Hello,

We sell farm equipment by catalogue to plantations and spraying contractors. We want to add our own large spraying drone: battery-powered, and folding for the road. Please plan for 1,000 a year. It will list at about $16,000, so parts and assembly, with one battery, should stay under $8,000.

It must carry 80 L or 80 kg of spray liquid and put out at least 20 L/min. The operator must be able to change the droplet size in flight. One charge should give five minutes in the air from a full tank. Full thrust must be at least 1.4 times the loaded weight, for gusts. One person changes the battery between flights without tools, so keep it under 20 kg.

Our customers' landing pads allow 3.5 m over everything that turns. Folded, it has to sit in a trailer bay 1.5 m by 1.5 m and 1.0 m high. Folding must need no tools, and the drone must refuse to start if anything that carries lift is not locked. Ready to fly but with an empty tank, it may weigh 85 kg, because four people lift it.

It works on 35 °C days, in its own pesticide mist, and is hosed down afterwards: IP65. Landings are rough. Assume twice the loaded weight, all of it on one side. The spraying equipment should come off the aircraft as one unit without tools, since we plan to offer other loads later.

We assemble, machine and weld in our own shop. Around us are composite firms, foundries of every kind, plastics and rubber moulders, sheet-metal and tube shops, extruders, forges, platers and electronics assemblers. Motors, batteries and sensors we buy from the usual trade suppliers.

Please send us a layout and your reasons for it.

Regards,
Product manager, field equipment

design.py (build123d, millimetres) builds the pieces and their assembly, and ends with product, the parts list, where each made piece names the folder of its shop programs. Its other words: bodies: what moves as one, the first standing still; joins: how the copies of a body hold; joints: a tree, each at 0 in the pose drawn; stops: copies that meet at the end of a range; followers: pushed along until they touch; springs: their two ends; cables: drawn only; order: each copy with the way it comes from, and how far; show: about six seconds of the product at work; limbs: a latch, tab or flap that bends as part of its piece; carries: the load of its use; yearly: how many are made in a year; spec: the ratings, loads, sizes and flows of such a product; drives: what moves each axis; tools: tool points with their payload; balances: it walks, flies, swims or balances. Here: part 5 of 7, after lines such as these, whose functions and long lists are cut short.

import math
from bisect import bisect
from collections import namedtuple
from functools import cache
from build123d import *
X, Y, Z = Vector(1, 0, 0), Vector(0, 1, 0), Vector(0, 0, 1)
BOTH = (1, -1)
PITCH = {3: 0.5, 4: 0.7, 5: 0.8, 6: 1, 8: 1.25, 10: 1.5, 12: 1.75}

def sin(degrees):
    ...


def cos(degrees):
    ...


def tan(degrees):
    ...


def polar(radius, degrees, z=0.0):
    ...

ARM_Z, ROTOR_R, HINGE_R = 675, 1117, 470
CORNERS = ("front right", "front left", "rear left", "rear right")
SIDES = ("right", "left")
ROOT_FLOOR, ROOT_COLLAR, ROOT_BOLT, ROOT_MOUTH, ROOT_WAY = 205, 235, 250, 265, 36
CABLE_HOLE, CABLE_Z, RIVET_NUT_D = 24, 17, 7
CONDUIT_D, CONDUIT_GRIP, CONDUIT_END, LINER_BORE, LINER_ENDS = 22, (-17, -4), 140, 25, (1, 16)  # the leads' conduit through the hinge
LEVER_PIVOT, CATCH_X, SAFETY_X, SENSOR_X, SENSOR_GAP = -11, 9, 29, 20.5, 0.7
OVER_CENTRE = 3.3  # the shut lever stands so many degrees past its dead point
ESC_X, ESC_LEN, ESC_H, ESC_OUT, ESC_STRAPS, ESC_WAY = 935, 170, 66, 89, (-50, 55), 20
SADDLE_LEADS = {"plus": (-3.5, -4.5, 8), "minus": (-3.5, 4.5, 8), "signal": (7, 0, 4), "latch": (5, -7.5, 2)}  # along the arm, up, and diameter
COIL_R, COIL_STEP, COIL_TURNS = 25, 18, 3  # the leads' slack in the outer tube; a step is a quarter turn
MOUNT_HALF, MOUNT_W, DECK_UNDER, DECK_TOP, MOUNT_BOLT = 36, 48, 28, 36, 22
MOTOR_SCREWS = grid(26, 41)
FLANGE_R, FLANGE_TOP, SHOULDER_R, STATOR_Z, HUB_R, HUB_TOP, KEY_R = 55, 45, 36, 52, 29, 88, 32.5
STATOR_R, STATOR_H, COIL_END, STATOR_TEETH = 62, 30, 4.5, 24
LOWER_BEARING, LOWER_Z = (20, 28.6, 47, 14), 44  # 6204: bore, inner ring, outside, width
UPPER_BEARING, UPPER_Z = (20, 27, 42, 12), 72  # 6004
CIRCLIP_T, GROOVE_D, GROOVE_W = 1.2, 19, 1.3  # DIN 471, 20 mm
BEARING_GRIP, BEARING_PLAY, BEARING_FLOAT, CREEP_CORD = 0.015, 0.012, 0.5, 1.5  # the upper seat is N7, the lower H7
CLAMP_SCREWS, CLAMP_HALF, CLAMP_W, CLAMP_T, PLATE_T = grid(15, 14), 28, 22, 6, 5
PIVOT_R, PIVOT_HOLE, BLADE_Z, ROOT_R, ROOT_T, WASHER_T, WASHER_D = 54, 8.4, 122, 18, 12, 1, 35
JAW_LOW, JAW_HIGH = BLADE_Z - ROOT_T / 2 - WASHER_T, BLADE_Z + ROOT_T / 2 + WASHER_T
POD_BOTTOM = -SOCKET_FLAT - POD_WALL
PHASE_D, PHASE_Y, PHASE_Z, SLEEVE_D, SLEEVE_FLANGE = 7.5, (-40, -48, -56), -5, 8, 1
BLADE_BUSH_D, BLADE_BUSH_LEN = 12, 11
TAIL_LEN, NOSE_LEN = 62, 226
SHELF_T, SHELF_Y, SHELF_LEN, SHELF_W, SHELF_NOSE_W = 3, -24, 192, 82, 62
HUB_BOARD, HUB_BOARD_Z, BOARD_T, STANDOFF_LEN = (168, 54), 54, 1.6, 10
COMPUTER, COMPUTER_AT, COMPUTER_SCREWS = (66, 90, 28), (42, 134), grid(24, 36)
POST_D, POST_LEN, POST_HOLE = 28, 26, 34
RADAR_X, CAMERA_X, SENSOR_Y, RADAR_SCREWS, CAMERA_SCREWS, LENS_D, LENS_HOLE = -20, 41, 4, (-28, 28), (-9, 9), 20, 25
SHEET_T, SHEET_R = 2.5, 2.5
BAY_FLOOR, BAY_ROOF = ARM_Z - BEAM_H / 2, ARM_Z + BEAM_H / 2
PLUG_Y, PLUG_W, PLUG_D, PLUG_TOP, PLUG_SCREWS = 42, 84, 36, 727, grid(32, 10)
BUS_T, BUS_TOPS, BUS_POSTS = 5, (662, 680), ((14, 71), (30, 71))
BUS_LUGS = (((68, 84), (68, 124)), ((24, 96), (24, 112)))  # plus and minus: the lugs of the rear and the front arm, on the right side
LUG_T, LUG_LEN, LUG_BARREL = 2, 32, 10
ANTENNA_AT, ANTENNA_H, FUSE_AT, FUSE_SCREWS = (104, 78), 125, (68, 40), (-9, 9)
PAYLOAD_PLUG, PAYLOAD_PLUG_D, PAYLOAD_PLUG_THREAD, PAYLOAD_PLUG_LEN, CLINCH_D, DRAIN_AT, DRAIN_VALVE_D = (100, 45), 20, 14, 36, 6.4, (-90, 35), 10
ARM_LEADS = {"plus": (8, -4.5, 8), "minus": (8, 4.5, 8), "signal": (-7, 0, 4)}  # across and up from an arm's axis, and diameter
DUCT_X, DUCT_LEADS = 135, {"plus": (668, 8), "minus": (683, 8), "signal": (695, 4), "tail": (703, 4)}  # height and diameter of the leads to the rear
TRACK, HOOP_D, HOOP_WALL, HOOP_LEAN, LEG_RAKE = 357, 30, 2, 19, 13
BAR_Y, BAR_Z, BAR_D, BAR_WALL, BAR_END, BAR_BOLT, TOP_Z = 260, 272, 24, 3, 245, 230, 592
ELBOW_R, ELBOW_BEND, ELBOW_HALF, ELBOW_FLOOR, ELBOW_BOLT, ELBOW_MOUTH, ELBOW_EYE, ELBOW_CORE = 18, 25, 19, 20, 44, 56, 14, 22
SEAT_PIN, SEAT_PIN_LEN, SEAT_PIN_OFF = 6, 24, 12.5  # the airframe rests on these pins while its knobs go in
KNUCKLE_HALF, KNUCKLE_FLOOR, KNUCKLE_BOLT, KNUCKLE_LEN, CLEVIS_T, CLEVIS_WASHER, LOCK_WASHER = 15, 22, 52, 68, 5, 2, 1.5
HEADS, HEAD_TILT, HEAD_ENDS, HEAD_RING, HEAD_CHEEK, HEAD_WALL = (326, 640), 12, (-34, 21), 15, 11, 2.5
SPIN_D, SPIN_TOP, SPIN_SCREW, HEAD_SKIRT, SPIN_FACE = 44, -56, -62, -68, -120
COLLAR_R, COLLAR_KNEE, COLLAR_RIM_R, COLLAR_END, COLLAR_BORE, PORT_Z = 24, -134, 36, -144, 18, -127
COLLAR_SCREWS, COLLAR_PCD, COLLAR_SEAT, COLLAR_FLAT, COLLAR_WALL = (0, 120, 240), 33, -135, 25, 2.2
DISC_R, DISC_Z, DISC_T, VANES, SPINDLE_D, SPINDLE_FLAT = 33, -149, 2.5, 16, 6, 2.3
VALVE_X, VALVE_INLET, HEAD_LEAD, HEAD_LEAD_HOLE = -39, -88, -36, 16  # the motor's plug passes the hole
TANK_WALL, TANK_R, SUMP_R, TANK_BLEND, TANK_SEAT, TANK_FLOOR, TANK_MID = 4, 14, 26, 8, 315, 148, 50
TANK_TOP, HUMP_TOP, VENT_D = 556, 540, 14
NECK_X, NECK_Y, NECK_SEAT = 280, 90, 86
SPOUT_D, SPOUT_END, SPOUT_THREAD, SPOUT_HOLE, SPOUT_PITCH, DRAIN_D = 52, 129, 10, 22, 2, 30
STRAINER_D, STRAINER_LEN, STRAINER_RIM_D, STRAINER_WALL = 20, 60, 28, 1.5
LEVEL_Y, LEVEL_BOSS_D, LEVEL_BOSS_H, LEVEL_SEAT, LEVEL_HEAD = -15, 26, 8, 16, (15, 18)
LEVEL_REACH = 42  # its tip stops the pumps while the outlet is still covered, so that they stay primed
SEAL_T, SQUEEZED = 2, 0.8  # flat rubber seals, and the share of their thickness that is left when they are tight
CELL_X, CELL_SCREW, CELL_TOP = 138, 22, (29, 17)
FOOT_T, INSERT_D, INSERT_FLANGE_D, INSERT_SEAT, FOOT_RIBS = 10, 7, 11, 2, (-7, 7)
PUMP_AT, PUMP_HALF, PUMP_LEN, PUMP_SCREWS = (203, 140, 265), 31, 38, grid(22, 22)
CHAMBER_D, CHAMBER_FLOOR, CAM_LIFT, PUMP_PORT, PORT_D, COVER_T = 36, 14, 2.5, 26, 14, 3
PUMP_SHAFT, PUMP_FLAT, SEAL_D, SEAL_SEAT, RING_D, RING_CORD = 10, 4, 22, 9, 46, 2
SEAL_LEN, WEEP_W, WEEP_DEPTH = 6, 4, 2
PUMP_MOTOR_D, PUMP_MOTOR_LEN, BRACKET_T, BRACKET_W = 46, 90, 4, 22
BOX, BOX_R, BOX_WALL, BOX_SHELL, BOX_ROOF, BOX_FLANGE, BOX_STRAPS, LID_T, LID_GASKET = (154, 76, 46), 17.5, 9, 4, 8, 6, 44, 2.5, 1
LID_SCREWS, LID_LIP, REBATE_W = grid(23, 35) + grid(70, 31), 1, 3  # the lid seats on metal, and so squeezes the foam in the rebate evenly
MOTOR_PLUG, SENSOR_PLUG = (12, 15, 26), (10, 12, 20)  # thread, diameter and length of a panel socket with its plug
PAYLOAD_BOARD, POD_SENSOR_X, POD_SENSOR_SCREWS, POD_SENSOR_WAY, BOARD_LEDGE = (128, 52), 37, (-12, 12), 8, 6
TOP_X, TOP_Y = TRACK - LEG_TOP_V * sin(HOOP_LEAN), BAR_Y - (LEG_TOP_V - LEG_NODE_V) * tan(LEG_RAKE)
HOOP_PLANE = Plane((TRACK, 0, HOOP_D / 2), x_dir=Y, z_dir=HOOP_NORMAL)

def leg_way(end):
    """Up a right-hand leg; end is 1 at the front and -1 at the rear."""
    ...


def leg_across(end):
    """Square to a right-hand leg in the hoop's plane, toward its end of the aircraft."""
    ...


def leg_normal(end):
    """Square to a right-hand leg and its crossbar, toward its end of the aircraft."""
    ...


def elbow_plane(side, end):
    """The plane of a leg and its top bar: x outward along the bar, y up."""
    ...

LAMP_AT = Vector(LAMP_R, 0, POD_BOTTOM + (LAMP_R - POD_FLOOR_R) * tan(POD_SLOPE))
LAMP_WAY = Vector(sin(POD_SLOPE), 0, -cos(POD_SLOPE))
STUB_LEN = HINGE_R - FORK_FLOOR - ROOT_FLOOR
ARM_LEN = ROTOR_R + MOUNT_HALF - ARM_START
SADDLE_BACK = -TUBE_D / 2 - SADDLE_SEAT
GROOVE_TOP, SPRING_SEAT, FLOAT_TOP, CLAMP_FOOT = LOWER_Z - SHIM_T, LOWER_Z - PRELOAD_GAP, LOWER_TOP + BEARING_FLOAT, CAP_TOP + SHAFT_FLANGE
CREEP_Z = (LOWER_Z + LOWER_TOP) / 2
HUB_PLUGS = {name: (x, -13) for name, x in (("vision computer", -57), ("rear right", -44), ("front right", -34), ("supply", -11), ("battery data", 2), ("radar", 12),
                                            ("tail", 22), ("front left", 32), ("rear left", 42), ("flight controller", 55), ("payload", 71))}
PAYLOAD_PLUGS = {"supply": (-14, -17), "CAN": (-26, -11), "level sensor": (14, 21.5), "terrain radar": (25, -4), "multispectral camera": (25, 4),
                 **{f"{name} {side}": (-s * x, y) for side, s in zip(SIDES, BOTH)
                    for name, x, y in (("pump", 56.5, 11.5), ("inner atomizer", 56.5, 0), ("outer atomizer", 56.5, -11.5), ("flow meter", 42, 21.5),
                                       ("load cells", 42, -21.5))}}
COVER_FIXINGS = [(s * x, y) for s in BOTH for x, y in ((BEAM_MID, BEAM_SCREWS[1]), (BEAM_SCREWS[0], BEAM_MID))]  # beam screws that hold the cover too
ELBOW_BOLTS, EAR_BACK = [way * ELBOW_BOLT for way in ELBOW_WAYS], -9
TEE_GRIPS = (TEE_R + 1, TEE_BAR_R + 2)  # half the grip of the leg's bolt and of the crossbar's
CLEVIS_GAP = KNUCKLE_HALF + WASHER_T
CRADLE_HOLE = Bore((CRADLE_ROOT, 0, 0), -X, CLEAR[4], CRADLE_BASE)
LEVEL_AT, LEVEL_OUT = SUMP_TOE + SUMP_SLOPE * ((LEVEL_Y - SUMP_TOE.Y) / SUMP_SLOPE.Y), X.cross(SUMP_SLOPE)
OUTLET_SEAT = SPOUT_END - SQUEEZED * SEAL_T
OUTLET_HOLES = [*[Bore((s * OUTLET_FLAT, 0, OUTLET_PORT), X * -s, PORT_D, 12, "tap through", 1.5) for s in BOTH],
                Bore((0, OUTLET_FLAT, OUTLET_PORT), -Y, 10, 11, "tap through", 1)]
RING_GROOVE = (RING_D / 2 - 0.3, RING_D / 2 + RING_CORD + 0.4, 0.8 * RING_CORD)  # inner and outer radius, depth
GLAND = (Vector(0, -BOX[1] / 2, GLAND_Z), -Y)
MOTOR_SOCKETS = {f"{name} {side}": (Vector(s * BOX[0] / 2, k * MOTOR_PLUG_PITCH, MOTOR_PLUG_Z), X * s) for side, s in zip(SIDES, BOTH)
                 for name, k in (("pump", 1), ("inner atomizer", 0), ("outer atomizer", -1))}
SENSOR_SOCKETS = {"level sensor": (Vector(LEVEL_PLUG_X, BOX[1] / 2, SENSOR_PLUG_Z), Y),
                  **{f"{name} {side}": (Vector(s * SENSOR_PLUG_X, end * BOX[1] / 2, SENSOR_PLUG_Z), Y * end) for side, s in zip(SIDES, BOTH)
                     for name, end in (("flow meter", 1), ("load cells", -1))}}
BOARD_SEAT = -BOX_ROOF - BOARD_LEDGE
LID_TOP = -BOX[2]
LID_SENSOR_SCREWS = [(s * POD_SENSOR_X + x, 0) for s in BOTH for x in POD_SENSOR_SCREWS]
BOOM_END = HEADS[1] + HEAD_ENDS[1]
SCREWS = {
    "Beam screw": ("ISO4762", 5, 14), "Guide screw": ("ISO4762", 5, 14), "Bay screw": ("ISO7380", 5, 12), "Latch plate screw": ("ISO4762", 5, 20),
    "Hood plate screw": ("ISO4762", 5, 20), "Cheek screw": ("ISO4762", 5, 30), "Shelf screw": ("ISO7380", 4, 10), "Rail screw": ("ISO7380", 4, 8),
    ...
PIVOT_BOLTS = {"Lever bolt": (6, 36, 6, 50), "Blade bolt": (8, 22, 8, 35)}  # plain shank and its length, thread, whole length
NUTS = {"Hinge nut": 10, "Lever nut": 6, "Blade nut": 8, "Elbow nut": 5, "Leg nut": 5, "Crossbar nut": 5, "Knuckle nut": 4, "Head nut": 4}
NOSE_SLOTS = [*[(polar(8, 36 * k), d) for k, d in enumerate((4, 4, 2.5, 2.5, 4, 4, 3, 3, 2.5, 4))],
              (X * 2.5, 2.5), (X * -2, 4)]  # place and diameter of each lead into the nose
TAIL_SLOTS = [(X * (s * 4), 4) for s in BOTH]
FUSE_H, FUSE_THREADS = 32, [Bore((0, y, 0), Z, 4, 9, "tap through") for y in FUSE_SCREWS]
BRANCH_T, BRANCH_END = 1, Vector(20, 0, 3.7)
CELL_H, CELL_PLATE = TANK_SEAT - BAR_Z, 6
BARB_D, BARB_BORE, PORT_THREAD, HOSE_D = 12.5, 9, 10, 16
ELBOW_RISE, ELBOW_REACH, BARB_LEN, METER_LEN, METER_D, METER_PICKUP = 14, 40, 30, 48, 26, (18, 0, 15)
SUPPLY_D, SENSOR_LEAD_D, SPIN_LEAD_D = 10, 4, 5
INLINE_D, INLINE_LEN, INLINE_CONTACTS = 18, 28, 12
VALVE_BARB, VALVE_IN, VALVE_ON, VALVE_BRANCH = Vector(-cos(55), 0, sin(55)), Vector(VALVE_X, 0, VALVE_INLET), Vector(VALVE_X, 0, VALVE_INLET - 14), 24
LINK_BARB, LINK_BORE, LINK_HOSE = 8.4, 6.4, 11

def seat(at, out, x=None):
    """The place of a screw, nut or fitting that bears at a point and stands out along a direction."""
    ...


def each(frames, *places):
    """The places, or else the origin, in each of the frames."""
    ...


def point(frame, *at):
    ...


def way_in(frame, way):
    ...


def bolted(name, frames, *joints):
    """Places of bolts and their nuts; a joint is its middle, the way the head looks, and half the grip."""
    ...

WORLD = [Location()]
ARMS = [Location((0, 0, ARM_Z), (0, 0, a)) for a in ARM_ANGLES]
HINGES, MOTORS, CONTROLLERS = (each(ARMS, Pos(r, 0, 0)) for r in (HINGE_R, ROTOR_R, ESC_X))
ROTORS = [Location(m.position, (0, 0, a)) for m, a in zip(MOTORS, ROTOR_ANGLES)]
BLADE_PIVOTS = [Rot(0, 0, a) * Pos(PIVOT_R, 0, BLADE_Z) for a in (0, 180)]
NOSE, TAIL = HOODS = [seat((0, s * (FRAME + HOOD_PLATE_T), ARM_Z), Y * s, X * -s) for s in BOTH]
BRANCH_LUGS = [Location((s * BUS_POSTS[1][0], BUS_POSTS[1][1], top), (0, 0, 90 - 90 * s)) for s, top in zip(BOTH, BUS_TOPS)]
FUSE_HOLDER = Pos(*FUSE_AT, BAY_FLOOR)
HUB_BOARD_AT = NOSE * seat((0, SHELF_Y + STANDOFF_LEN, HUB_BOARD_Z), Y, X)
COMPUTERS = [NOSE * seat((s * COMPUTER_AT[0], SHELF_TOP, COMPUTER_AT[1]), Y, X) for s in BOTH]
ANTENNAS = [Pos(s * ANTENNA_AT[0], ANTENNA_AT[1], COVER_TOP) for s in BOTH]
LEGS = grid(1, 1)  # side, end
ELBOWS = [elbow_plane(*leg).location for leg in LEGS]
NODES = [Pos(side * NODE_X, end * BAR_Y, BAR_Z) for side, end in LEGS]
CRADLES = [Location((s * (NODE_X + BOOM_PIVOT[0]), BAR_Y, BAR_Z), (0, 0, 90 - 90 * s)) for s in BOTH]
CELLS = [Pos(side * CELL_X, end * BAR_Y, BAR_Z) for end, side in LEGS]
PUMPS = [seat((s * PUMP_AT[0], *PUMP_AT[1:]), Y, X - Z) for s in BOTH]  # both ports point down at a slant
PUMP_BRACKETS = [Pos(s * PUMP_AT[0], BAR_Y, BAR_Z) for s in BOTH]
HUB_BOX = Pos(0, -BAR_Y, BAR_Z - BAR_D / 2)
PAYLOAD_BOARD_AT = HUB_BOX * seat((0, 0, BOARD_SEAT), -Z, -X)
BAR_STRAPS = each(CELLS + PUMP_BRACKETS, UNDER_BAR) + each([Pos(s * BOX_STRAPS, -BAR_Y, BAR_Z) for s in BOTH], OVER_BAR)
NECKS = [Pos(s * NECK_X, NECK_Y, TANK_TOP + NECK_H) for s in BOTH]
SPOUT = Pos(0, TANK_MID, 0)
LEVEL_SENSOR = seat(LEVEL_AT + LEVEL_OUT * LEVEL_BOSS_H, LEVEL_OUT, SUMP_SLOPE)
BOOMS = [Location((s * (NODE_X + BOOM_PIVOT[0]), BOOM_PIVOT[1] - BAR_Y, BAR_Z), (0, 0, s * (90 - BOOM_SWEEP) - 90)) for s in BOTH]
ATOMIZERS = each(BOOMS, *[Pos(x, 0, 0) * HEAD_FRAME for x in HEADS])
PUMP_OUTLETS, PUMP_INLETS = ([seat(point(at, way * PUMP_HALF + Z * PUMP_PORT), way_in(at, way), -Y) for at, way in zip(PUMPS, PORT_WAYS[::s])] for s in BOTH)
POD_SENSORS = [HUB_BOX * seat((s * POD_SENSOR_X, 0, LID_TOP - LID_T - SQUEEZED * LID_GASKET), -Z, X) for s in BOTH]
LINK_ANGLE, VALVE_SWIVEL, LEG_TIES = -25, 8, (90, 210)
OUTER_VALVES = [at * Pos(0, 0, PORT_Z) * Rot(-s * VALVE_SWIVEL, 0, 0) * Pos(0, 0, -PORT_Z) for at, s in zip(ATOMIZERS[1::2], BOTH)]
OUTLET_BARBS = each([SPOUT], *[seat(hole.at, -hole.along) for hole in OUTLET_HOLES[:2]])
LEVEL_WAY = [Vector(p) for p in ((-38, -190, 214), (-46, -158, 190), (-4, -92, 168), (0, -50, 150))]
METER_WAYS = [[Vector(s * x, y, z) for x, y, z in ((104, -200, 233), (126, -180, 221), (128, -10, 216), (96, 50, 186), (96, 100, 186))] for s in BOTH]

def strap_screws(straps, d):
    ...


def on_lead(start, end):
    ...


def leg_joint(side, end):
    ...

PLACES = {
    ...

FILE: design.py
    **{name: each(MOTORS, *[seat((s * MOUNT_BOLT, 0, POD_BOTTOM - out), -Z) for s in BOTH])
       for name, out in (("Pod sleeve", 0), ("Mount bolt", SLEEVE_FLANGE))},
    "Motor screw": each(MOTORS, *[seat((x, y, DECK_UNDER), -Z) for x, y in MOTOR_SCREWS]), "Stator dowel": each(MOTORS, Pos(KEY_R, 0, STATOR_Z - 6)),
    "Lamp": each(MOTORS, seat(LAMP_AT, LAMP_WAY)),
    "Lower bearing outer": each(MOTORS, Pos(0, 0, LOWER_Z)), "Lower bearing inner": each(ROTORS, Pos(0, 0, LOWER_Z)),
    "Upper bearing outer": each(MOTORS, Pos(0, 0, UPPER_Z)), "Upper bearing inner": each(ROTORS, Pos(0, 0, UPPER_Z)),
    **dict.fromkeys(("Bearing spacer", "Motor shaft", "Rotor cap", "Magnet ring", "Blade clamp"), ROTORS),
    "Circlip": each(ROTORS, Pos(0, 0, GROOVE_TOP - CIRCLIP_T)), "Shaft shim": each(ROTORS, Pos(0, 0, GROOVE_TOP)),
    "Bearing spring": each(MOTORS, Pos(0, 0, SPRING_SEAT)), "Bearing O-ring": each(MOTORS, Pos(0, 0, CREEP_Z)),
    "Clamp plate": each(ROTORS, Pos(0, 0, JAW_HIGH)), "Clamp screw": each(ROTORS, *[Pos(x, y, JAW_HIGH + PLATE_T) for x, y in CLAMP_SCREWS]),
    "Blade CCW": each(ROTORS[::2], *BLADE_PIVOTS), "Blade CW": each(ROTORS[1::2], *BLADE_PIVOTS),
    "Blade bush": each(each(ROTORS, *BLADE_PIVOTS), Pos(0, 0, -BLADE_BUSH_LEN / 2)),
    "Blade washer": each(each(ROTORS, *BLADE_PIVOTS), Pos(0, 0, JAW_LOW - BLADE_Z), Pos(0, 0, ROOT_T / 2)),
    **bolted("Blade", ROTORS, *[((s * PIVOT_R, 0, (JAW_LOW - CLAMP_T + JAW_HIGH + PLATE_T) / 2), -Z, (JAW_HIGH - JAW_LOW + CLAMP_T + PLATE_T) / 2)
                                for s in BOTH]),
    # landing gear
    "Skid hoop": [Rot(0, 0, a) * HOOP_PLANE.location for a in (0, 180)], "Gear elbow": ELBOWS, "Crossbar": [Rot(0, 0, a) * Pos(0, BAR_Y, BAR_Z) for a in (0, 180)],
    "Top bar": [elbow_plane(1, end).location * Pos(-TOP_X, 0, 0) for end in BOTH],
    "Clip tee right": NODES[:1], "Boom tee right": NODES[1:2], "Clip tee left": NODES[2:3], "Boom tee left": NODES[3:],
    **bolted("Elbow", WORLD, *[(point(at, hole), Y * end * abs(way_in(at, Z).Y) + Z * abs(way_in(at, Z).Z), ELBOW_HALF) for at, (_, end) in zip(ELBOWS, LEGS)
                               for hole in ELBOW_BOLTS]),
    **bolted("Leg", WORLD, *[leg_joint(*leg) for leg in LEGS]),
    **bolted("Crossbar", WORLD, *[((side * BAR_BOLT, end * BAR_Y, BAR_Z), leg_normal(end), TEE_GRIPS[1]) for side, end in LEGS]),
    "Boom cradle": CRADLES, "Cradle screw": each(CRADLES, seat(CRADLE_HOLE.at, X)),
    "Bar strap": BAR_STRAPS, "Strap screw": strap_screws(BAR_STRAPS, BAR_D),
    # tank
    "Tank": WORLD, "Load cell": CELLS, "Cell pad": each(CELLS, Pos(0, 0, CELL_H - FOOT_T)),
    "Tank insert": each(CELLS, *[Pos(s * CELL_SCREW, 0, CELL_H - INSERT_SEAT) for s in BOTH]),
    "Cell screw": each(CELLS, *[seat((s * CELL_SCREW, 0, CELL_H - FOOT_T - CELL_PLATE), -Z) for s in BOTH]),
    "Breather": [Pos(0, NECK_Y, TANK_TOP)], "Spout": [seat((0, TANK_MID, SPOUT_END), -Z)], "Filler neck": NECKS, "Sieve": NECKS, "Cap gasket": NECKS,
    "Filler cap": NECKS,
    "Outlet": [SPOUT], **dict.fromkeys(("Outlet gasket", "Strainer"), [SPOUT * Pos(0, 0, OUTLET_SEAT)]), "Outlet barb": OUTLET_BARBS,
    "Outlet nut": [SPOUT], "Drain cock": [SPOUT * seat(OUTLET_HOLES[2].at, Y, X)],
    "Level boss": [seat(LEVEL_AT, LEVEL_OUT)], "Level sensor": [LEVEL_SENSOR], "Level plug": [on_lead(*LEVEL_WAY[:2])],
    "Lead ferrite": [on_lead(*LEVEL_WAY[2:]), *[on_lead(*way[k:k + 2]) for way in METER_WAYS for k in (0, 3)]],
    # pumps and payload hub
    **dict.fromkeys(("Pump motor", "Pump shaft", "Pump casing", "Pump liner", "Impeller"), PUMPS), "Pump cover": each(PUMPS, Pos(0, 0, PUMP_LEN)),
    "Pump bracket": PUMP_BRACKETS,
    "Bracket screw": each(PUMP_BRACKETS, Pos(0, 0, BAR_D / 2 + BRACKET_T)),
    "Shaft seal": each(PUMPS, Pos(0, 0, SEAL_SEAT - SEAL_LEN)), "Pump O-ring": each(PUMPS, Pos(0, 0, PUMP_LEN - RING_GROOVE[2] / 2)), "Hose elbow": PUMP_OUTLETS,
    "Flow meter": PUMP_INLETS,
    "Pump screw": each(PUMPS, *[Pos(x, y, PUMP_LEN + COVER_T + BRACKET_T * (x != y)) for x, y in PUMP_SCREWS]),
    "Hub box": [HUB_BOX], "Hub gasket": [HUB_BOX * Pos(0, 0, LID_TOP)], "Hub lid": [HUB_BOX * Pos(0, 0, LID_TOP)],
    "Gland": [HUB_BOX * seat(*GLAND)],
    **{name: [HUB_BOX * seat(at, way, Z) for at, way in ports.values()] for name, ports in (("Motor plug", MOTOR_SOCKETS), ("Sensor plug", SENSOR_SOCKETS))},
    "Lid screw": [HUB_BOX * seat((x, y, LID_TOP - LID_T), -Z) for x, y in LID_SCREWS],
    "Lid sensor screw": [HUB_BOX * Pos(x, y, LID_TOP) for x, y in LID_SENSOR_SCREWS],
    "Terrain radar": POD_SENSORS[:1], "Multispectral camera": POD_SENSORS[1:], "Sensor gasket": each(POD_SENSORS, Pos(0, 0, -SQUEEZED * LID_GASKET)),
    # booms and atomizers
    "Boom knuckle": BOOMS, "Boom tube": BOOMS, "Boom washer": each(BOOMS, *[seat((0, 0, up * KNUCKLE_HALF), Z * up) for up in BOTH]),
    "Clevis washer": each(BOOMS, *[seat((0, 0, up * (CLEVIS_GAP + CLEVIS_T)), Z * up) for up in BOTH]),
    "Boom bolt": each(BOOMS, seat((0, 0, -CLEVIS_GAP - CLEVIS_T - CLEVIS_WASHER), -Z)),
    **{name: each(BOOMS, Pos(0, 0, CLEVIS_GAP + CLEVIS_T + CLEVIS_WASHER + up)) for name, up in (("Wing washer", 0), ("Wing nut", LOCK_WASHER))},
    "Tube plug": each(BOOMS, seat((BOOM_END, 0, 0), X)),
    **bolted("Knuckle", BOOMS, ((KNUCKLE_BOLT, 0, 0), Y, KNUCKLE_HALF)), **bolted("Head", ATOMIZERS, ((0, 0, 0), Y, HEAD_RING + 1)),
    **dict.fromkeys(("Atomizer head", "Atomizer motor", "Atomizer spindle", "Feed collar"), ATOMIZERS),
    "Inner valve right": ATOMIZERS[:1], "Inner valve left": ATOMIZERS[2:3], "Outer valve": OUTER_VALVES,
    "Boom tie": [at * seat((190, 0, 0), X, Y * s) for at, s in zip(BOOMS, BOTH)],
    "Hose tie": [at * seat((450, 0, 0), X, (0, s * cos(LINK_ANGLE + 4), sin(LINK_ANGLE + 4))) for at, s in zip(BOOMS, BOTH)],
    "Leg tie": [NODES[1] * seat(leg_way(-1) * up, leg_way(-1), leg_across(-1)) for up in LEG_TIES],
    "Atomizer disc": each(ATOMIZERS, Pos(0, 0, DISC_Z)),
    "Head screw": each(ATOMIZERS, *[seat((0, s * (SPIN_D / 2 + 3), SPIN_SCREW), Y * s) for s in BOTH]),
    "Collar screw": each(ATOMIZERS, *[seat(polar(COLLAR_PCD / 2, a, COLLAR_SEAT), -Z) for a in COLLAR_SCREWS]),
    "Disc screw": each(ATOMIZERS, seat((0, 0, DISC_Z - DISC_T), -Z)),
}

# ---------------------------------------------------------------- cables and hoses

PLUG_H, MOTOR_PLUG_H, SUPPLY_PLUG_LEN, VOLTS = 8, 16.5, 13.5, 68.4


def cable(d, *legs, finish="black rubber", radius=None):
    """A lead through corners, each rounded; a leg is a body and its corners."""
    corners = [(body, Vector(p)) for body, points in legs for p in points]
    ways = [(b[1] - a[1]).normalized() for a, b in zip(corners, corners[1:])]
    runs = [(b[1] - a[1]).length for a, b in zip(corners, corners[1:])]
    reach = [0, *[(radius or 3.3 * d) * tan(a.get_angle(b) / 2) for a, b in zip(ways, ways[1:])], 0]
    fits = [min(1, 0.98 * run / max(a + b, 1e-9)) for run, a, b in zip(runs, reach, reach[1:])]
    through = [(*corners[0], ways[0])]
    for k, (body, at) in enumerate(corners[1:-1], 1):
        off = reach[k] * min(fits[k - 1], fits[k])
        through += [(body, at - ways[k - 1] * off, ways[k - 1]), (body, at + ways[k] * off, ways[k])] if off > 1.5 else [(body, at, ways[k])]
    through.append((*corners[-1], ways[-1]))
    return {"d": d, "finish": finish, "through": [[body, [round(v, 2) for v in at], [round(v, 3) for v in way]] for body, at, way in through]}


def within(frame, *points):
    return [point(frame, *p) for p in points]


def into_saddle(lead, y):
    """From the line y in the outer tube, square through the saddle into the controller's back."""
    x, z, _ = SADDLE_LEADS[lead]
    return [(ESC_X + ESC_WAY + x, at, z) for at in (y, SADDLE_BACK)]


def up_the_arm(k, lead, last):
    """From the root block through both tubes to the motor controller; it leaves its coil on the line y = last. The fold takes 110 of the coil's 170 mm of slack."""
    y, z, _ = ARM_LEADS[lead]
    arm, start, close = ARMS[k], 45 * round(math.degrees(math.atan2(z, y)) / 45), 0.4 * y
    coil = [(HINGE_R + CONDUIT_END + 30 + COIL_STEP * i, *tuple(polar(COIL_R, start + 90 * i))[:2]) for i in range(4 * COIL_TURNS + 1)]
    return [("frame", within(arm, (ROOT_BOLT - 25, y, z), (HINGE_R - 110, y, z), (HINGE_R - 60, close, z), (HINGE_R - 4, close, z))),
            (f"arm {CORNERS[k]}", within(arm, (HINGE_R + 4, close, z), (HINGE_R + CONDUIT_END + 8, close, z), *coil, (ESC_X - 22, last, z),
                                         *into_saddle(lead, last)))]


def conduit(k):
    """Corrugated nylon round the leads. The fork's grommet grips it, and it is stiff enough to push them back into the arm as the hinge shuts."""
    return cable(CONDUIT_D, ("frame", within(HINGES[k], (CONDUIT_GRIP[0] - 6, 0, 0), (-4, 0, 0))),
                 (f"arm {CORNERS[k]}", within(HINGES[k], (4, 0, 0), (CONDUIT_END, 0, 0))), finish="black plastic")


def into_root(k, y, z, x):
    """Where a lead that runs along y at x meets the line of an arm."""
    a, b = point(ARMS[k], 0, y, z), way_in(ARMS[k], X)
    return a + b * ((x - a.X) / b.X)


def along_duct(side, lead, *stations):
    return [Vector(side * DUCT_X, y, DUCT_LEADS[lead][0]) for y in stations]


def power_lead(k, pole):
    side, front, lead = (1 if k in (0, 3) else -1), k < 2, ("plus", "minus")[pole]
    (across, z, d), (x, y) = ARM_LEADS[lead], BUS_LUGS[pole][front]
    start = Vector(side * (x + LUG_LEN), y, BUS_TOPS[pole] + LUG_BARREL / 2)
    if front:
        way = [start, into_root(k, across, z, side * y - across / cos(45))]
    else:
        way = [start, *along_duct(side, lead, y, 0, -20), Vector(side * DUCT_X, -70, ARM_Z + z), into_root(k, across, z, side * DUCT_X)]
    return cable(d, ("frame", way), *up_the_arm(k, lead, across), finish=("red rubber", "black rubber")[pole])


def hub_plug(name):
    return point(HUB_BOARD_AT, *HUB_PLUGS[name], BOARD_T + PLUG_H)


def nose_way(slot, plug=None):
    """Through the front beam into the nose, and down into a socket of the hub board."""
    x, y, _ = NOSE_SLOTS[slot][0] + Y * CABLE_Z
    return within(NOSE, (x, y, -50), (x, y, -20), (x, y, 5), (x, y, 19)) + ([hub_plug(plug) + Z * 26, hub_plug(plug)] if plug else [])


def signal_lead(k):
    side, way = (1 if k in (0, 3) else -1), nose_way((4, 1, 0, 5)[k], CORNERS[k])[::-1]
    across, z, d = ARM_LEADS["signal"]
    if k < 2:
        way += [Vector(side * 50, 108, 700), *within(ARMS[k], (150, across, 18), (182, across, z))]
    else:
        way += [Vector(side * 45, 108, 696), *along_duct(side, "signal", 104, 0, -40), into_root(k, across, 6, side * DUCT_X)]
    return cable(d, ("frame", way), *up_the_arm(k, "signal", 18), radius=16)


def arm_leads(k):
    body, motor, back = f"arm {CORNERS[k]}", MOTORS[k], ESC_X + ESC_LEN / 2 - ROTOR_R
    leads = [power_lead(k, 0), power_lead(k, 1), signal_lead(k), conduit(k)]
    for y, angle in zip(PHASE_Y, (205, 215, 225)):
        end = polar(59, angle, STATOR_Z - COIL_END)
        leads.append(cable(PHASE_D, (body, within(motor, (back, y, PHASE_Z), (-62, y, PHASE_Z), (end.X, end.Y, 28), tuple(end)))))
    lamp = LAMP_AT - LAMP_WAY * 9
    leads.append(cable(2.5, (body, within(motor, (back, -33, PHASE_Z), (-60, -36, PHASE_Z), (-20, -58, PHASE_Z), (40, -48, 4), tuple(lamp - LAMP_WAY * 22),
                                          tuple(lamp)))))
    leads.append(cable(2, (body, within(ARMS[k], (HINGE_R + SENSOR_X, -20, 0), (HINGE_R + SENSOR_X, -13.5, 0), (HINGE_R + 60, -13, -8),
                                        (HINGE_R + CONDUIT_END, -13, -8), (HINGE_R + CONDUIT_END + 40, 0, 0), (ESC_X - 50, 0, 0),
                                        (ESC_X - 18, -4, -14), (ESC_X + ESC_WAY - 8, -4, -14), *into_saddle("latch", -4)))))
    return leads


def avionics_leads():
    plus, minus = (point(at, BRANCH_END) for at in BRANCH_LUGS)
    to_hub, to_payload = (point(FUSE_HOLDER, x, 6, FUSE_H) for x in (-6, 6))
    plug = Vector(*PAYLOAD_PLUG, BAY_FLOOR - SHEET_T + PAYLOAD_PLUG_THREAD)
    leads = [cable(4.5, ("frame", [plus, (FUSE_AT[0], plus.Y, plus.Z), (FUSE_AT[0], FUSE_AT[1] + 15, plus.Z)]), finish="red rubber"),
             cable(2.5, ("frame", [to_hub, to_hub + Z * 22, (14, 100, 700), *nose_way(3, "supply")]), finish="red rubber"),
             cable(4.5, ("frame", [to_payload, to_payload + Z * 16, plug + Vector(4, 0, 38), plug + X * 4]), finish="red rubber"),
             cable(2.5, ("frame", [minus, minus - X * 14, (-62, 96, 700), (-14, 106, 700), *nose_way(2, "supply")])),
             cable(4.5, ("frame", [minus, minus - X * 26, (-76, 71, 705), (70, 68, 705), (plug.X - 4, plug.Y, 682), plug - X * 4]))]
    leads.append(cable(3, ("frame", [plug + Y * 4, Vector(plug.X, plug.Y + 4, 698), Vector(40, 108, 698), *nose_way(6, "payload")])))
    leads.append(cable(3, ("frame", [Vector(0, PLUG_Y + PLUG_D / 2, 696), Vector(0, 104, 696), *nose_way(7, "battery data")])))
    port = point(COMPUTERS[0], 22, COMPUTER[1] / 2, 15)  # the radio's link runs down the right side, apart from the tail's other lead
    for s, (slot, d), way in zip(BOTH, TAIL_SLOTS, ([*nose_way(11), port + Vector(0, -44, 26), port - Y * 14, port], nose_way(9, "tail"))):
        start = point(TAIL, slot + Y * CABLE_Z)
        leads.append(cable(d, ("frame", [start, Vector(start.X, -136, start.Z), Vector(s * 100, -136, 698), *along_duct(s, "tail", -122, 96),
                                         Vector(s * 40, 110, 700), *way])))
    for at, slot, x in zip(ANTENNAS, (8, 10), (-8, 8)):
        stud, end = point(at, 0, 0, -11), point(COMPUTERS[0], x, COMPUTER[1] / 2, 15)
        leads.append(cable(2.5, ("frame", [stud, stud - Z * 9, Vector(stud.X / 3, 110, 693), *nose_way(slot), Vector(end.X, end.Y - 40, end.Z + 22),
                                           end - Y * 12, end])))
    for at, name in zip(COMPUTERS, ("flight controller", "vision computer")):
        start, end = hub_plug(name), point(at, 0, 4 - COMPUTER[1] / 2, COMPUTER[2] - 7)
        leads.append(cable(3, ("frame", [start, start + Z * 20, Vector(end.X, end.Y, start.Z + 20), end])))
    for start, x in ((hub_plug("radar"), RADAR_X), (point(COMPUTERS[1], 20, 4 - COMPUTER[1] / 2, COMPUTER[2] - 7), CAMERA_X)):
        end = point(NOSE, x, SENSOR_Y + 4, SHELF_LEN)
        leads.append(cable(2.5, ("frame", [start, Vector(start.X, start.Y, 702), Vector(end.X, end.Y - 36, 702), end - Y * 14, end])))
    return leads


def in_hub(*points):
    """Points in the hub box, given in its board's x and y and by their height over the board's face."""
    return within(PAYLOAD_BOARD_AT, *[(x, y, BOARD_T + high) for x, y, high in points])


def inner_mouth(at, way):
    """Where a socket or the gland opens into the hub box, in the terms of in_hub."""
    x, y, z = at - way * BOX_WALL
    return -x, y, BOARD_SEAT - BOARD_T - z


def into_plug(name, high, plug=PLUG_H):
    return [(*PAYLOAD_PLUGS[name], z) for z in (high, plug)]


def from_hub(name, run=12):
    """Straight out of a plug on the hub box."""
    (at, way), length = (MOTOR_SOCKETS | SENSOR_SOCKETS)[name], (MOTOR_PLUG if name in MOTOR_SOCKETS else SENSOR_PLUG)[2]
    return within(HUB_BOX, *[tuple(at + way * (length + out)) for out in (0, run)])


def pigtails():
    """The hub's inner leads. Each lies in a loop and ends in a keyed plug, whose contacts are pushed into their housing once the socket is screwed in.
    The two from the lid let it hang 100 mm below the open box."""
    leads = []
    for name, port in MOTOR_SOCKETS.items():
        x, y, high = start = inner_mouth(*port)
        turn = math.copysign(20, x)
        leads.append(cable(2.7, ("frame", in_hub(start, (turn, y, high), (turn, y - math.copysign(24, y), high + 4), *into_plug(name, 26, MOTOR_PLUG_H)))))
    for name, port in SENSOR_SOCKETS.items():
        x, y, high = start = inner_mouth(*port)
        turn = y - math.copysign(10, y)
        leads.append(cable(1.5, ("frame", in_hub(start, (x, turn, high), (x, turn, 20), *into_plug(name, 20)))))
    (_, wall, high), (x, y) = inner_mouth(*GLAND), PAYLOAD_PLUGS["supply"]
    for s, finish in zip(BOTH, ("red rubber", "black rubber")):
        side, line = s * 2.3, y - s * 3.6
        leads.append(cable(4.5, ("frame", in_hub((-side, wall, high), (-side, 18 + side, high), (38 + side, 18 + side, high), (38 + side, line, 10),
                                                 (x + SUPPLY_PLUG_LEN, line, 4))), finish=finish))
    leads.append(cable(1.5, ("frame", in_hub((0, wall, high + 3.5), (0, 0, high + 3.5), (-20, 8, 20), *into_plug("CAN", 20)))))
    for name, s, at in zip(("terrain radar", "multispectral camera"), (-1, 1), POD_SENSORS):
        x, y, turn = s * POD_SENSOR_X, PAYLOAD_PLUGS[name][1], -s * 46
        leads.append(cable(2.5, ("frame", [at.position, *in_hub((x, 0, 22), (x, s * 22, 22), (turn, s * 22, 22), (turn, y, 22), *into_plug(name, 22))])))
    return leads

def payload_leads(s):
    """The hoses and leads of one side."""
    k, name = s < 0, SIDES[s < 0]
    boom, body, near, far = BOOMS[k], f"boom {name}", ATOMIZERS[2 * k], ATOMIZERS[2 * k + 1]
    side = lambda *points: [Vector(s * x, y, z) for x, y, z in points]
    inlet, (link_y, link_z, _) = VALVE_IN, polar((BAR_D + LINK_HOSE) / 2 + 0.5, LINK_ANGLE)
    hose = dict(finish="white silicone")
    leads = [cable(HOSE_D, ("frame", [*within(OUTLET_BARBS[k], (0, 0, BARB_LEN), (0, 0, BARB_LEN + 36)),
                                      *within(PUMP_INLETS[k], (0, 0, METER_LEN + 28), (0, 0, METER_LEN))]), **hose),
             cable(HOSE_D, ("frame", [*within(PUMP_OUTLETS[k], (ELBOW_REACH, 0, ELBOW_RISE), (ELBOW_REACH + 150, 0, ELBOW_RISE)),
                                      *side((250, -240, 182), (288, -344, 200))]),
                   (body, [*within(boom, (120, -s * 14, -29)), *within(near, tuple(inlet + VALVE_BARB * 98), tuple(inlet + VALVE_BARB * BARB_LEN))]),
                   radius=160, **hose),
             cable(LINK_HOSE, (body, [*within(near, *[tuple(VALVE_ON + Y * s * y) for y in (VALVE_BRANCH, 65)]),
                                      *within(boom, (HEADS[0] + 14, s * 44, -8), *[(x, s * link_y, link_z) for x in (410, 440, 540)]),
                                      *within(OUTER_VALVES[k], *[tuple(inlet + Z * up) for up in (88, BARB_LEN)])]))]
    motor = point(PUMPS[k], 0, 0, -PUMP_MOTOR_LEN)
    leads.append(cable(5, ("frame", [*from_hub(f"pump {name}", 20), *side((164, -238, 238), (206, -170, 244), (204, -20, 262)), motor - Y * 30, motor]), radius=60))
    meter = point(PUMP_INLETS[k], METER_PICKUP)
    leads.append(cable(SENSOR_LEAD_D, ("frame", [*from_hub(f"flow meter {name}", 7), *side((80, -196, 230)), *METER_WAYS[k], meter - Y * 24, meter]), radius=12))
    cells = [point(CELLS[k + 2 * j], 0, 0, BAR_D / 2 + 5) for j in (1, 0)]
    high = cells[0].Z
    leads.append(cable(3, ("frame", [*from_hub(f"load cells {name}"), *side((84, -318, 262), (100, -290, high), (100, -BAR_Y, high)), cells[0] - X * s * 17])))
    leads.append(cable(3, ("frame", [cells[0] + X * s * 17, *side((178, -BAR_Y, high), (178, -180, 300), (178, 0, 305), (178, 190, 302), (178, BAR_Y, high)),
                                     cells[1] + X * s * 17])))
    beside = (BAR_D + SPIN_LEAD_D) / 2 + 0.1
    for head, x, lift, spot in ((near, HEADS[0], -2.6, "inner"), (far, HEADS[1], 2.6, "outer")):  # each hangs in a bight under the boom's pivot, for the fold
        leads.append(cable(SPIN_LEAD_D, ("frame", [*from_hub(f"{spot} atomizer {name}", 20),
                                                   *side((200, -290, 242 + lift), (262, -318, 234 + lift), (318, -338, 190 + lift))]),
                           (body, [*within(boom, (85, s * 14, -24), (130, s * beside, lift), (170, s * beside, lift), (HEADS[0] - 70, s * beside, lift)),
                                   *(within(boom, (HEADS[0] - 30, s * 30, lift), (HEADS[0] + 30, s * 30, lift), (HEADS[0] + 70, s * beside, 0.5),
                                            (x - 52, s * beside, 0.5)) if head is far else []),
                                   *within(head, (-20, s * 44, HEAD_LEAD + 8), (0, s * 36, HEAD_LEAD), (0, 0, HEAD_LEAD), (0, 0, SPIN_TOP))]), radius=16))
    return leads


def shared_payload_leads():
    plug, level = Vector(*PAYLOAD_PLUG, BAY_FLOOR - SHEET_T - PAYLOAD_PLUG_LEN), point(LEVEL_SENSOR, LEVEL_HEAD[0] / 2, 0, 12)
    on_leg = within(NODES[1], *[tuple(leg_way(-1) * up + leg_across(-1) * (HOOP_D + SUPPLY_D) / 2) for up in (240, 215, 85, 60)])
    halves = within(PLACES["Level plug"][0], *[(0, 0, s * INLINE_CONTACTS / 2) for s in BOTH])
    gland = within(HUB_BOX, *[tuple(GLAND[0] + GLAND[1] * out) for out in (56, -BOX_WALL)])
    return [cable(SUPPLY_D, ("frame", [plug, plug - Z * 32, (150, 0, 572), (140, -130, 556), (136, -220, 548), *on_leg, (226, -308, 296), (150, -340, 252),
                                       (70, -356, 234), *gland])),
            cable(SENSOR_LEAD_D, ("frame", [*from_hub("level sensor", 7), LEVEL_WAY[0], halves[1]]), radius=12),
            cable(SENSOR_LEAD_D, ("frame", [halves[0], *LEVEL_WAY[1:], level]), radius=12), *pigtails()]


# ---------------------------------------------------------------- copies, joins and order


def names(piece, k=0, parts=1):
    """The copies of a piece, or the k-th of so many equal shares of them."""
    count = len(PLACES[piece]) // parts
    return [f"{piece}-{i + 1}" for i in range(k * count, (k + 1) * count)]


def shares(pieces, k, parts):
    return [copy for piece in pieces for copy in names(piece, k, parts)]


def place(copy):
    piece, _, number = copy.rpartition("-")
    return PLACES[piece][int(number) - 1]


def paired(first, second, how):
    """A join between each copy of one piece and the copy of the other that it sits on."""
    return [[copy, f"{second}-{i * len(PLACES[second]) // len(PLACES[first]) + 1}", how] for i, copy in enumerate(names(first))]


def put(piece, k=0, parts=1, way=Z, travel=None, only=slice(None)):
    """Steps that bring copies in along a direction of their own."""
    travel, steps = travel or (SCREWS | PIVOT_BOLTS).get(piece, [22])[-1] + 3, {}
    for copy in names(piece, k, parts)[only]:
        steps.setdefault(tuple(round(v, 4) + 0.0 for v in way_in(place(copy), way)), []).append(copy)
    return [{"put": copies, "from": list(direction), "travel": travel} for direction, copies in steps.items()]


def fasten(name, k=0, parts=1, only=slice(None)):
    return put(f"{name} bolt", k, parts, only=only) + put(f"{name} nut", k, parts, only=only)


def group(name, steps, way, travel):
    return [{"group": name, "steps": steps}, {"put": [f"@{name}"], "from": [round(v, 4) for v in way], "travel": travel}]


def blades(k):
    return names(("Blade CCW", "Blade CW")[k % 2], k // 2, 2)


def arm_order(k):
    out, flank, one = way_in(ARMS[k], X), way_in(ARMS[k], polar(1, OVER_CENTRE - 90)), lambda piece, way=Z, travel=None: put(piece, k, 4, way, travel)
    bearing = lambda name: [{"put": shares((f"{name} bearing outer", f"{name} bearing inner"), k, 4), "from": [0, 0, -1], "travel": 55}]
    motor = [*one("Stator carrier"), *bearing("Upper"), *one("Bearing spacer", -Z, 45), *one("Bearing O-ring", -Z), *bearing("Lower"), *one("Stator dowel"),
             *one("Stator", Z, 50), *group(f"bell {k + 1}", [*one("Rotor cap"), *one("Motor shaft", Z, 65), *one("Magnet ring", -Z)], Z, 65),
             *one("Shaft shim", -Z), *one("Circlip", -Z), *one("Bearing spring", -Z), *one("Bearing cover", -Z), *one("Motor mount", -Z), *one("Motor screw")]
    outer = [*one("Hinge tongue"), *one("Hinge bush"), *one("Way liner", -Z), *one("Latch sensor", Z, 45), *one("Catch roller", -Y), *one("Catch pin", Z, 65),
             *one("Arm tube", X, 85), *one("Tongue bolt"), *one("Lead saddle", -Y),
             *one("Motor controller", -Y), *one("Controller strap", -Y, 65), *one("Controller screw"), *group(f"motor {k + 1}", motor, out, 130),
             *one("Jaw screw"),
             *group(f"pod {k + 1}", [*one("Motor pod"), *one("Lamp")], -Z, 60), *one("Pod sleeve"), *one("Mount bolt"), *one("Motor guard", Z, 105)]
    lever = [*one("Lever eccentric"), *one("Lever spring"), *group(f"lined lever {k + 1}", [*one("Latch lever"), *one("Lever bush")], Z, 25)]
    whole = [*one("Hinge fork"), *one("Hinge grommet"), *one("Stub tube", -X, 85), *one("Fork bolt"), *one("Arm clip", Z, 30), *one("Clip screw"),
             *group(f"outer arm {k + 1}", outer, out, 60), *one("Hinge pin", Z, 100), *one("Hinge washer"), *one("Hinge nut"),
             *group(f"lever {k + 1}", lever, flank, 30), *fasten("Lever", k, 4), *one("Safety pin", Z, 50)]
    return [*group(f"arm {k + 1}", whole, out, 70), *one("Root bolt")]


def rotor_order(k):
    washers = names("Blade washer", k, 4)
    steps = [*put("Blade clamp", k, 4), {"put": washers[::2], "from": [0, 0, 1], "travel": 20}]
    for j, copy in enumerate(blades(k)):
        steps += group(f"blade {2 * k + j + 1}", [{"put": [copy]}, *put("Blade bush", 2 * k + j, 8)], Z, 20)
    steps += [{"put": washers[1::2], "from": [0, 0, 1], "travel": 20}, *put("Clamp plate", k, 4), *fasten("Blade", k, 4)]
    return [*group(f"rotor {k + 1}", steps, Z, 30), *put("Clamp screw", k, 4)]


def frame_order():
    ends = [[*put("Cross beam", j, 2), *[{"put": [f"Root block-{2 * j + i + 1}"], "from": [s * (1 - 2 * j), 0, 0], "travel": 50} for i, s in enumerate(BOTH)]]
            for j in (0, 1)]
    guides = [step for j in (0, 1)
              for step in group(f"guide {j + 1}", [*put("Battery guide", j, 2), *put("Battery rail", j, 2), *put("Rail screw", j, 2)], Z, 270)]
    steps = [*ends[0], {"put": names("Side beam"), "from": [0, -1, 0], "travel": 50}, *group("rear of frame", ends[1], -Y, 50),
             *put("Beam screw", only=slice(-len(COVER_FIXINGS))), *put("Beam nut"),
             *guides, *put("Guide screw"), *put("Battery rest", way=-Z), *put("Rest screw"),
             *put("Bay tray", way=-Z, travel=200), *put("Bay post", travel=80), *put("Bay screw", 0, 2), *put("Bay drain"),
             {"put": shares(("Battery socket", "Plus contact", "Minus contact"), 0, 1), "from": [0, 0, 1], "travel": 80}, *put("Socket screw"),
             *put("Payload connector"), *put("Connector nut"),
             *put("Fuse holder", travel=80), *put("Fuse screw")]
    for j, bar in enumerate(("Bus bar", "Return bar")):
        steps += [*put(bar, travel=60), *put("Branch lug", j, 2, travel=60), *put("Terminal screw", j, 2)]
    return steps


def closing_order():
    """Once the arms and their leads are in: the gear's plates, grommets and lugs, then the avionics, the bay's cover and the hoods."""
    shelf = [*put("Nose shelf"), *put("Shelf standoff", way=-Z), *put("Shelf cheek", way=Y), *put("Shelf screw"), *put("Front radar"), *put("Vision camera"),
             *put("Sensor screw")]
    cover = [*put("Bay cover"), *put("Antenna"), *put("Antenna nut"), *put("Button nut")]
    return [*put("Payload latch", only=slice(0, 4, 3)), *put("Payload latch", way=-Z, only=slice(1, 3)), *put("Latch plate screw"),
            *put("Root grommet", way=-Z, travel=16), *put("Root ring", way=-Z, travel=16),
            *put("Duct grommet", travel=80), *put("Cable lug", travel=60), *put("Lug screw"),
            *put("Nose plate"), *group("shelf", shelf, Y, 30), *group("tail", [*put("Tail plate"), *put("Tail module"), *put("Tail screw")], -Y, 30),
            *put("Hood plate screw"), *put("Cheek screw"), *put("Flight controller", travel=50), *put("Vision computer", travel=50), *put("Avionics screw"),
            *put("Nose grommet", travel=45), *put("Tail grommet", way=-Z, travel=45), *put("Hub board", travel=50), *put("Board screw", 0, 2),
            *put("Bay gasket"), *put("Bay spacer"), *group("bay cover", cover, Z, 30), *put("Bay screw", 1, 2),
            *put("Beam screw", only=slice(-len(COVER_FIXINGS), None)), *put("Socket seal"),
            *put("Hood gasket", travel=NOSE_LEN + 5), *put("Nose hood", travel=NOSE_LEN + 5),
            *put("Tail hood", travel=TAIL_LEN), *put("Hood screw"), *put("Lens grommet"),
            *put("Post grommet"), *put("Heat post", way=-Z, travel=POST_LEN + 3), *put("Heat sink"), *put("Sink screw")]


TIES = {"Boom tie": "Boom tube", "Hose tie": "Boom tube", "Leg tie": "Skid hoop"}


def payload_order():
    feet = [step for j in range(4) for step in group(f"foot {j + 1}", [*put("Cell pad", j, 4), *put("Tank insert", j, 4)], -Z, 25)]
    tank = [*put("Tank"), *put("Filler neck"), *put("Spout"), *put("Level boss"), *put("Level sensor", travel=LEVEL_REACH + 3), *feet,
            *put("Load cell", way=-Z), *put("Cell screw"),
            *put("Breather"), *put("Sieve", travel=80),
            *[step for j in (0, 1) for step in group(f"cap {j + 1}", [*put("Filler cap", j, 2), *put("Cap gasket", j, 2, -Z, 30)], Z, 30)],
            *group("outlet", [*put("Outlet"), *put("Outlet nut", way=-Z, travel=50), *put("Outlet gasket"), *put("Strainer"), *put("Outlet barb"),
                              *put("Drain cock")], -Z, STRAINER_LEN + 5)]
    lid = [*put("Hub lid"), *put("Sensor gasket"), *put("Terrain radar"), *put("Multispectral camera"), *put("Lid sensor screw")]
    rear = [*put("Hub box"), *put("Payload board", travel=BOX[2]), *put("Board screw", 1, 2, travel=BOX[2]), *put("Gland"), *put("Motor plug"), *put("Sensor plug"),
            *put("Hub gasket", way=-Z), *group("hub lid", lid, -Z, 40), *put("Lid screw"),
            *put("Crossbar", 1, 2), *put("Bar strap", 3, 4, -Y, 30), *put("Strap screw", 3, 4)]
    front = put("Crossbar", 0, 2)
    for j in (0, 1):
        pump = [*put("Pump casing", j, 2), *put("Shaft seal", j, 2, -Z), {"put": shares(("Pump motor", "Pump shaft"), j, 2), "from": [0, -1, 0], "travel": 45},
                *put("Pump liner", j, 2, travel=30), *put("Impeller", j, 2, travel=30), *put("Pump O-ring", j, 2),
                *put("Pump cover", j, 2), *put("Pump bracket", j, 2, Y), *put("Pump screw", j, 2), *put("Hose elbow", j, 2), *put("Flow meter", j, 2)]
        front += group(f"pump {j + 1}", pump, Z, 120)
    front += [*put("Bar strap", 2, 4, -Y, 30), *put("Bracket screw"), *put("Strap screw", 2, 4)]
    steps = [*tank, *group("rear crossbar", rear, -Z, 150), *group("front crossbar", front, -Z, 200), *put("Bar strap", 0, 2, -Y, 30),
             *put("Strap screw", 0, 2)]
    for j, side in enumerate(("right", "left")):
        hoop = put("Skid hoop", j, 2)
        for i, (end, tee) in enumerate(zip(BOTH, ("Clip", "Boom"))):
            up = [round(v, 4) for v in (BOTH[j] * leg_way(end).X, leg_way(end).Y, leg_way(end).Z)]
            hoop += [{"put": [f"{tee} tee {side}-1"], "from": up, "travel": 420}, *fasten("Leg", 2 * j + i, 4),
                     {"put": names("Gear elbow", 2 * j + i, 4), "from": up, "travel": 45}, *fasten("Elbow", 4 * j + 2 * i + 1, 8)]
        steps += group(f"hoop {side}", hoop, X * BOTH[j], 320)
        steps += [{"put": names("Top bar"), "from": [-1, 0, 0], "travel": 330}] * (j == 0)
    steps += [*fasten("Crossbar"), *fasten("Elbow", only=slice(0, None, 2)), *put("Seat pin", travel=30), *put("Boom cradle", way=X), *put("Cradle screw", travel=50)]
    for j in (0, 1):
        boom = [*put("Boom knuckle", j, 2), *put("Boom tube", j, 2, X, 50), *fasten("Knuckle", j, 2)]
        for i in (2 * j, 2 * j + 1):
            atomizer = [*put("Feed collar", i, 4), *(put("Outer valve", j, 2, -X) if i % 2 else put(f"Inner valve {SIDES[j]}", way=-X)),
                        {"put": shares(("Atomizer motor", "Atomizer spindle"), i, 4), "from": [round(v, 4) for v in way_in(ATOMIZERS[i], Z)], "travel": 90},
                        *put("Collar screw", i, 4), *put("Atomizer disc", i, 4, -Z), *put("Disc screw", i, 4), *put("Atomizer head", i, 4),
                        *put("Head screw", i, 4)]
            boom += [*group(f"atomizer {i + 1}", atomizer, way_in(BOOMS[j], X), BOOM_END - HEADS[i % 2] + 45), *fasten("Head", i, 4)]
        boom += [*put("Tube plug", j, 2), *put("Boom washer", j, 2)]
        steps += [*group(f"boom {j + 1}", boom, way_in(BOOMS[j], X), 70), *put("Clevis washer", j, 2), *put("Boom bolt", j, 2), *put("Wing washer", j, 2),
                  *put("Wing nut", j, 2)]
    return [*steps, *[{"put": names(tie), "in_place": "tied"} for tie in TIES],
            {"put": shares(("Level plug", "Lead ferrite"), 0, 1), "from": [0, 0, -1], "travel": 25}]


def threads(holes):
    return [{"male": False, "d": h.d, "pitch": h.pitch or PITCH[h.d], "from": list(Vector(h.at)), "to": list(Vector(h.at) + Vector(h.along) * h.depth)}
            for h in holes if h.kind.startswith("tap")]


def thread(male, d, pitch, start, end):
    return [{"male": male, "d": d, "pitch": pitch, "from": list(start), "to": list(end)}]


def made(material, finish, *pieces):
    return {piece: {"folder": piece.lower().replace(" ", "_"), "material": material, "finish": finish} for piece in pieces}


def unit(name, grams, finish="black plastic", material="PA6-GF30", **more):
    return {"bought": name, "grams": grams, "finish": finish, "material": material, **more}


ANODISED, DARK, BLACK, SILVER, WHITE = "#2b2c30 anodised", "#2b2c30 paint", "#18181a plastic", "#a4a6aa plastic", "#efefec plastic"
STAINLESS, ALUMINIUM, CAST_ALLOY, CARBON = "stainless steel 304", "aluminium 6061-T6", "aluminium A356", "carbon fibre laminate"
PORT_MALE = thread(True, PORT_D, 1.5, (0, 0, 0), (0, 0, -PORT_THREAD))
PUMP_UNIT = "brushless pump gearmotor 68 V 200 W with planetary stage 5:1 and driver with PWM input, IP67"
VALVE_UNIT = "anti-drip diaphragm valve 0.15 bar, swivel M8 x 1, with seal and hose clips"
VALVE_MALE = thread(True, 8, 1, (-COLLAR_FLAT, 0, PORT_Z), (12 - COLLAR_FLAT, 0, PORT_Z))
SPIN_UNIT = "brushless atomizer motor 68 V 320 W 15000 rpm with driver, PWM input and two sealed bearings, IP67"
SOCKET_UNIT = "keyed battery socket 500 A, 900 A for 10 s, with two floating sprung blade contacts in drained wells, a barrier rib and data pins"
MOTOR_UNIT = "frameless brushless outrunner motor 12430, potted stator and magnet ring, 50 rpm/V, 68 V, 200 A peak"

PIECES = {
    **made(ALUMINIUM, ANODISED, "Side beam", "Cross beam", "Shelf cheek", "Stator carrier", "Rotor cap", "Top bar", "Boom tube", "Boom knuckle", "Battery rest"),
    # The castings are solution-treated and aged to T6 before they are machined
    **made(CAST_ALLOY, DARK, "Root block", "Hinge fork", "Hinge tongue", "Motor mount", "Boom tee right", "Boom tee left", "Clip tee right", "Clip tee left", "Hub box"),
    **made(CAST_ALLOY, "#77797c paint", "Gear elbow"), **made("aluminium 7075-T6", "#77797c anodised", "Crossbar"),
    **made(ALUMINIUM, "aluminium", "Bearing cover", "Bearing spacer", "Heat post"), **made("aluminium 6063-T6", ANODISED, "Heat sink"),
    **made(ALUMINIUM, DARK, "Skid hoop"),  # bent in the T4 temper, and aged to T6 afterwards
    **made("aluminium 7075-T6", ANODISED, "Blade clamp", "Clamp plate", "Payload latch"),
    **made("aluminium 5052-H32", ANODISED, "Battery guide", "Bay tray", "Bay cover", "Nose plate", "Tail plate", "Nose shelf", "Pump bracket", "Hub lid",
           "Controller strap", "Bar strap"),
    **made("stainless steel 420", "stainless steel", "Hinge pin", "Motor shaft"), **made("stainless steel 420", "blackened steel", "Latch lever"),
    **made("stainless steel 316", "stainless steel", "Pump cover", "Pump liner"),
    **made("copper", "tin", "Bus bar", "Return bar"), **made("FR4", "green plastic", "Hub board", "Payload board"),
    **made("ASA", SILVER, "Motor pod", "Motor guard"), **made("ASA", WHITE, "Nose hood", "Tail hood"),
    **made("HDPE", "#ecebe4 plastic", "Tank", "Filler neck", "Spout", "Level boss", "Cell pad"),
    **made("acetal (POM)", BLACK, "Arm clip", "Boom cradle", "Battery rail", "Battery latch", "Feed collar", "Atomizer disc"),
    **made("PP", BLACK, "Filler cap"), **made("PP-GF30", BLACK, "Outlet", "Outlet nut", "Pump casing"), **made("PA6", BLACK, "Way liner"),
    **made("PA6-GF30", "#26282b plastic", "Atomizer head", "Latch housing"),
    **made(STAINLESS, "stainless steel", "Button spring"),
    **made("foam", "black rubber", "Hood gasket", "Bay gasket", "Hub gasket", "Socket seal"), **made("rubber EPDM", "black rubber", "Sensor gasket", "Lead saddle"),
    **made("rubber FKM", "black rubber", "Cap gasket", "Outlet gasket"),
    **{name: {"bought": f"{standard} M{d}x{length}", "finish": "stainless steel", "material": STAINLESS} for name, (standard, d, length) in SCREWS.items()},
    **{name: {"bought": f"ISO10511 M{d}", "finish": "stainless steel", "material": STAINLESS} for name, d in NUTS.items()},
    **{name: {"bought": size} for name, size in {
        "Connector nut": f"ISO4035 M{PAYLOAD_PLUG_D}x1.5", "Antenna nut": "ISO4035 M12x1", "Button nut": "CLINCH M5", "Bay spacer": "ISO7089 M5",
        "Hinge washer": "ISO7089 M10", "Wing nut": "DIN315 M8", "Shelf standoff": f"STANDOFF M3x{STANDOFF_LEN}",
        "Seat pin": f"ISO2338 {SEAT_PIN}x{SEAT_PIN_LEN}", "Stator dowel": "ISO2338 3x12", "Lower bearing outer": "BEARING 6204",
        "Lower bearing inner": "BEARING 6204", "Upper bearing outer": "BEARING 6004", "Upper bearing inner": "BEARING 6004"}.items()},
    **{f"Blade {hand}": unit(f"carbon folding propeller blade 58 x 20 in, {hand}, of a balanced pair", 265, "#26221f plastic", CARBON) for hand in ("CCW", "CW")},
    **{name: unit(f"roll-wrapped carbon tube 55 x 50, cut to {length} and drilled", round(0.64 * length), "#2b2c30 plastic", CARBON)
       for name, length in (("Stub tube", STUB_LEN), ("Arm tube", ARM_LEN))},
    "Pump O-ring": {"bought": f"ORING {RING_D}x{RING_CORD}", "material": "rubber FKM"},
    "Bearing O-ring": {"bought": f"ORING {LOWER_BEARING[2]}x{CREEP_CORD}", "material": "rubber NBR"},
    **{name: unit(f"socket screw M{d} x {length} with a plain shank {shank} x {plain}", round(0.0075 * shank ** 2 * (length + 6)), "stainless steel",
                  "alloy steel 42CrMo4",
                  threads=thread(True, d, PITCH[d], (0, 0, -plain), (0, 0, -length))) for name, (shank, plain, d, length) in PIVOT_BOLTS.items()},
    **{name: unit(f"serrated conical lock washer M{d}", 1.5, "stainless steel", "stainless spring steel 301")
       for name, d in (("Payload washer", 10), ("Wing washer", 8))},
    "Lever spring": unit("wave spring washer 10.2 x 16 x 0.3, 1.3 free", 0.3, "stainless steel", "stainless spring steel 301"),
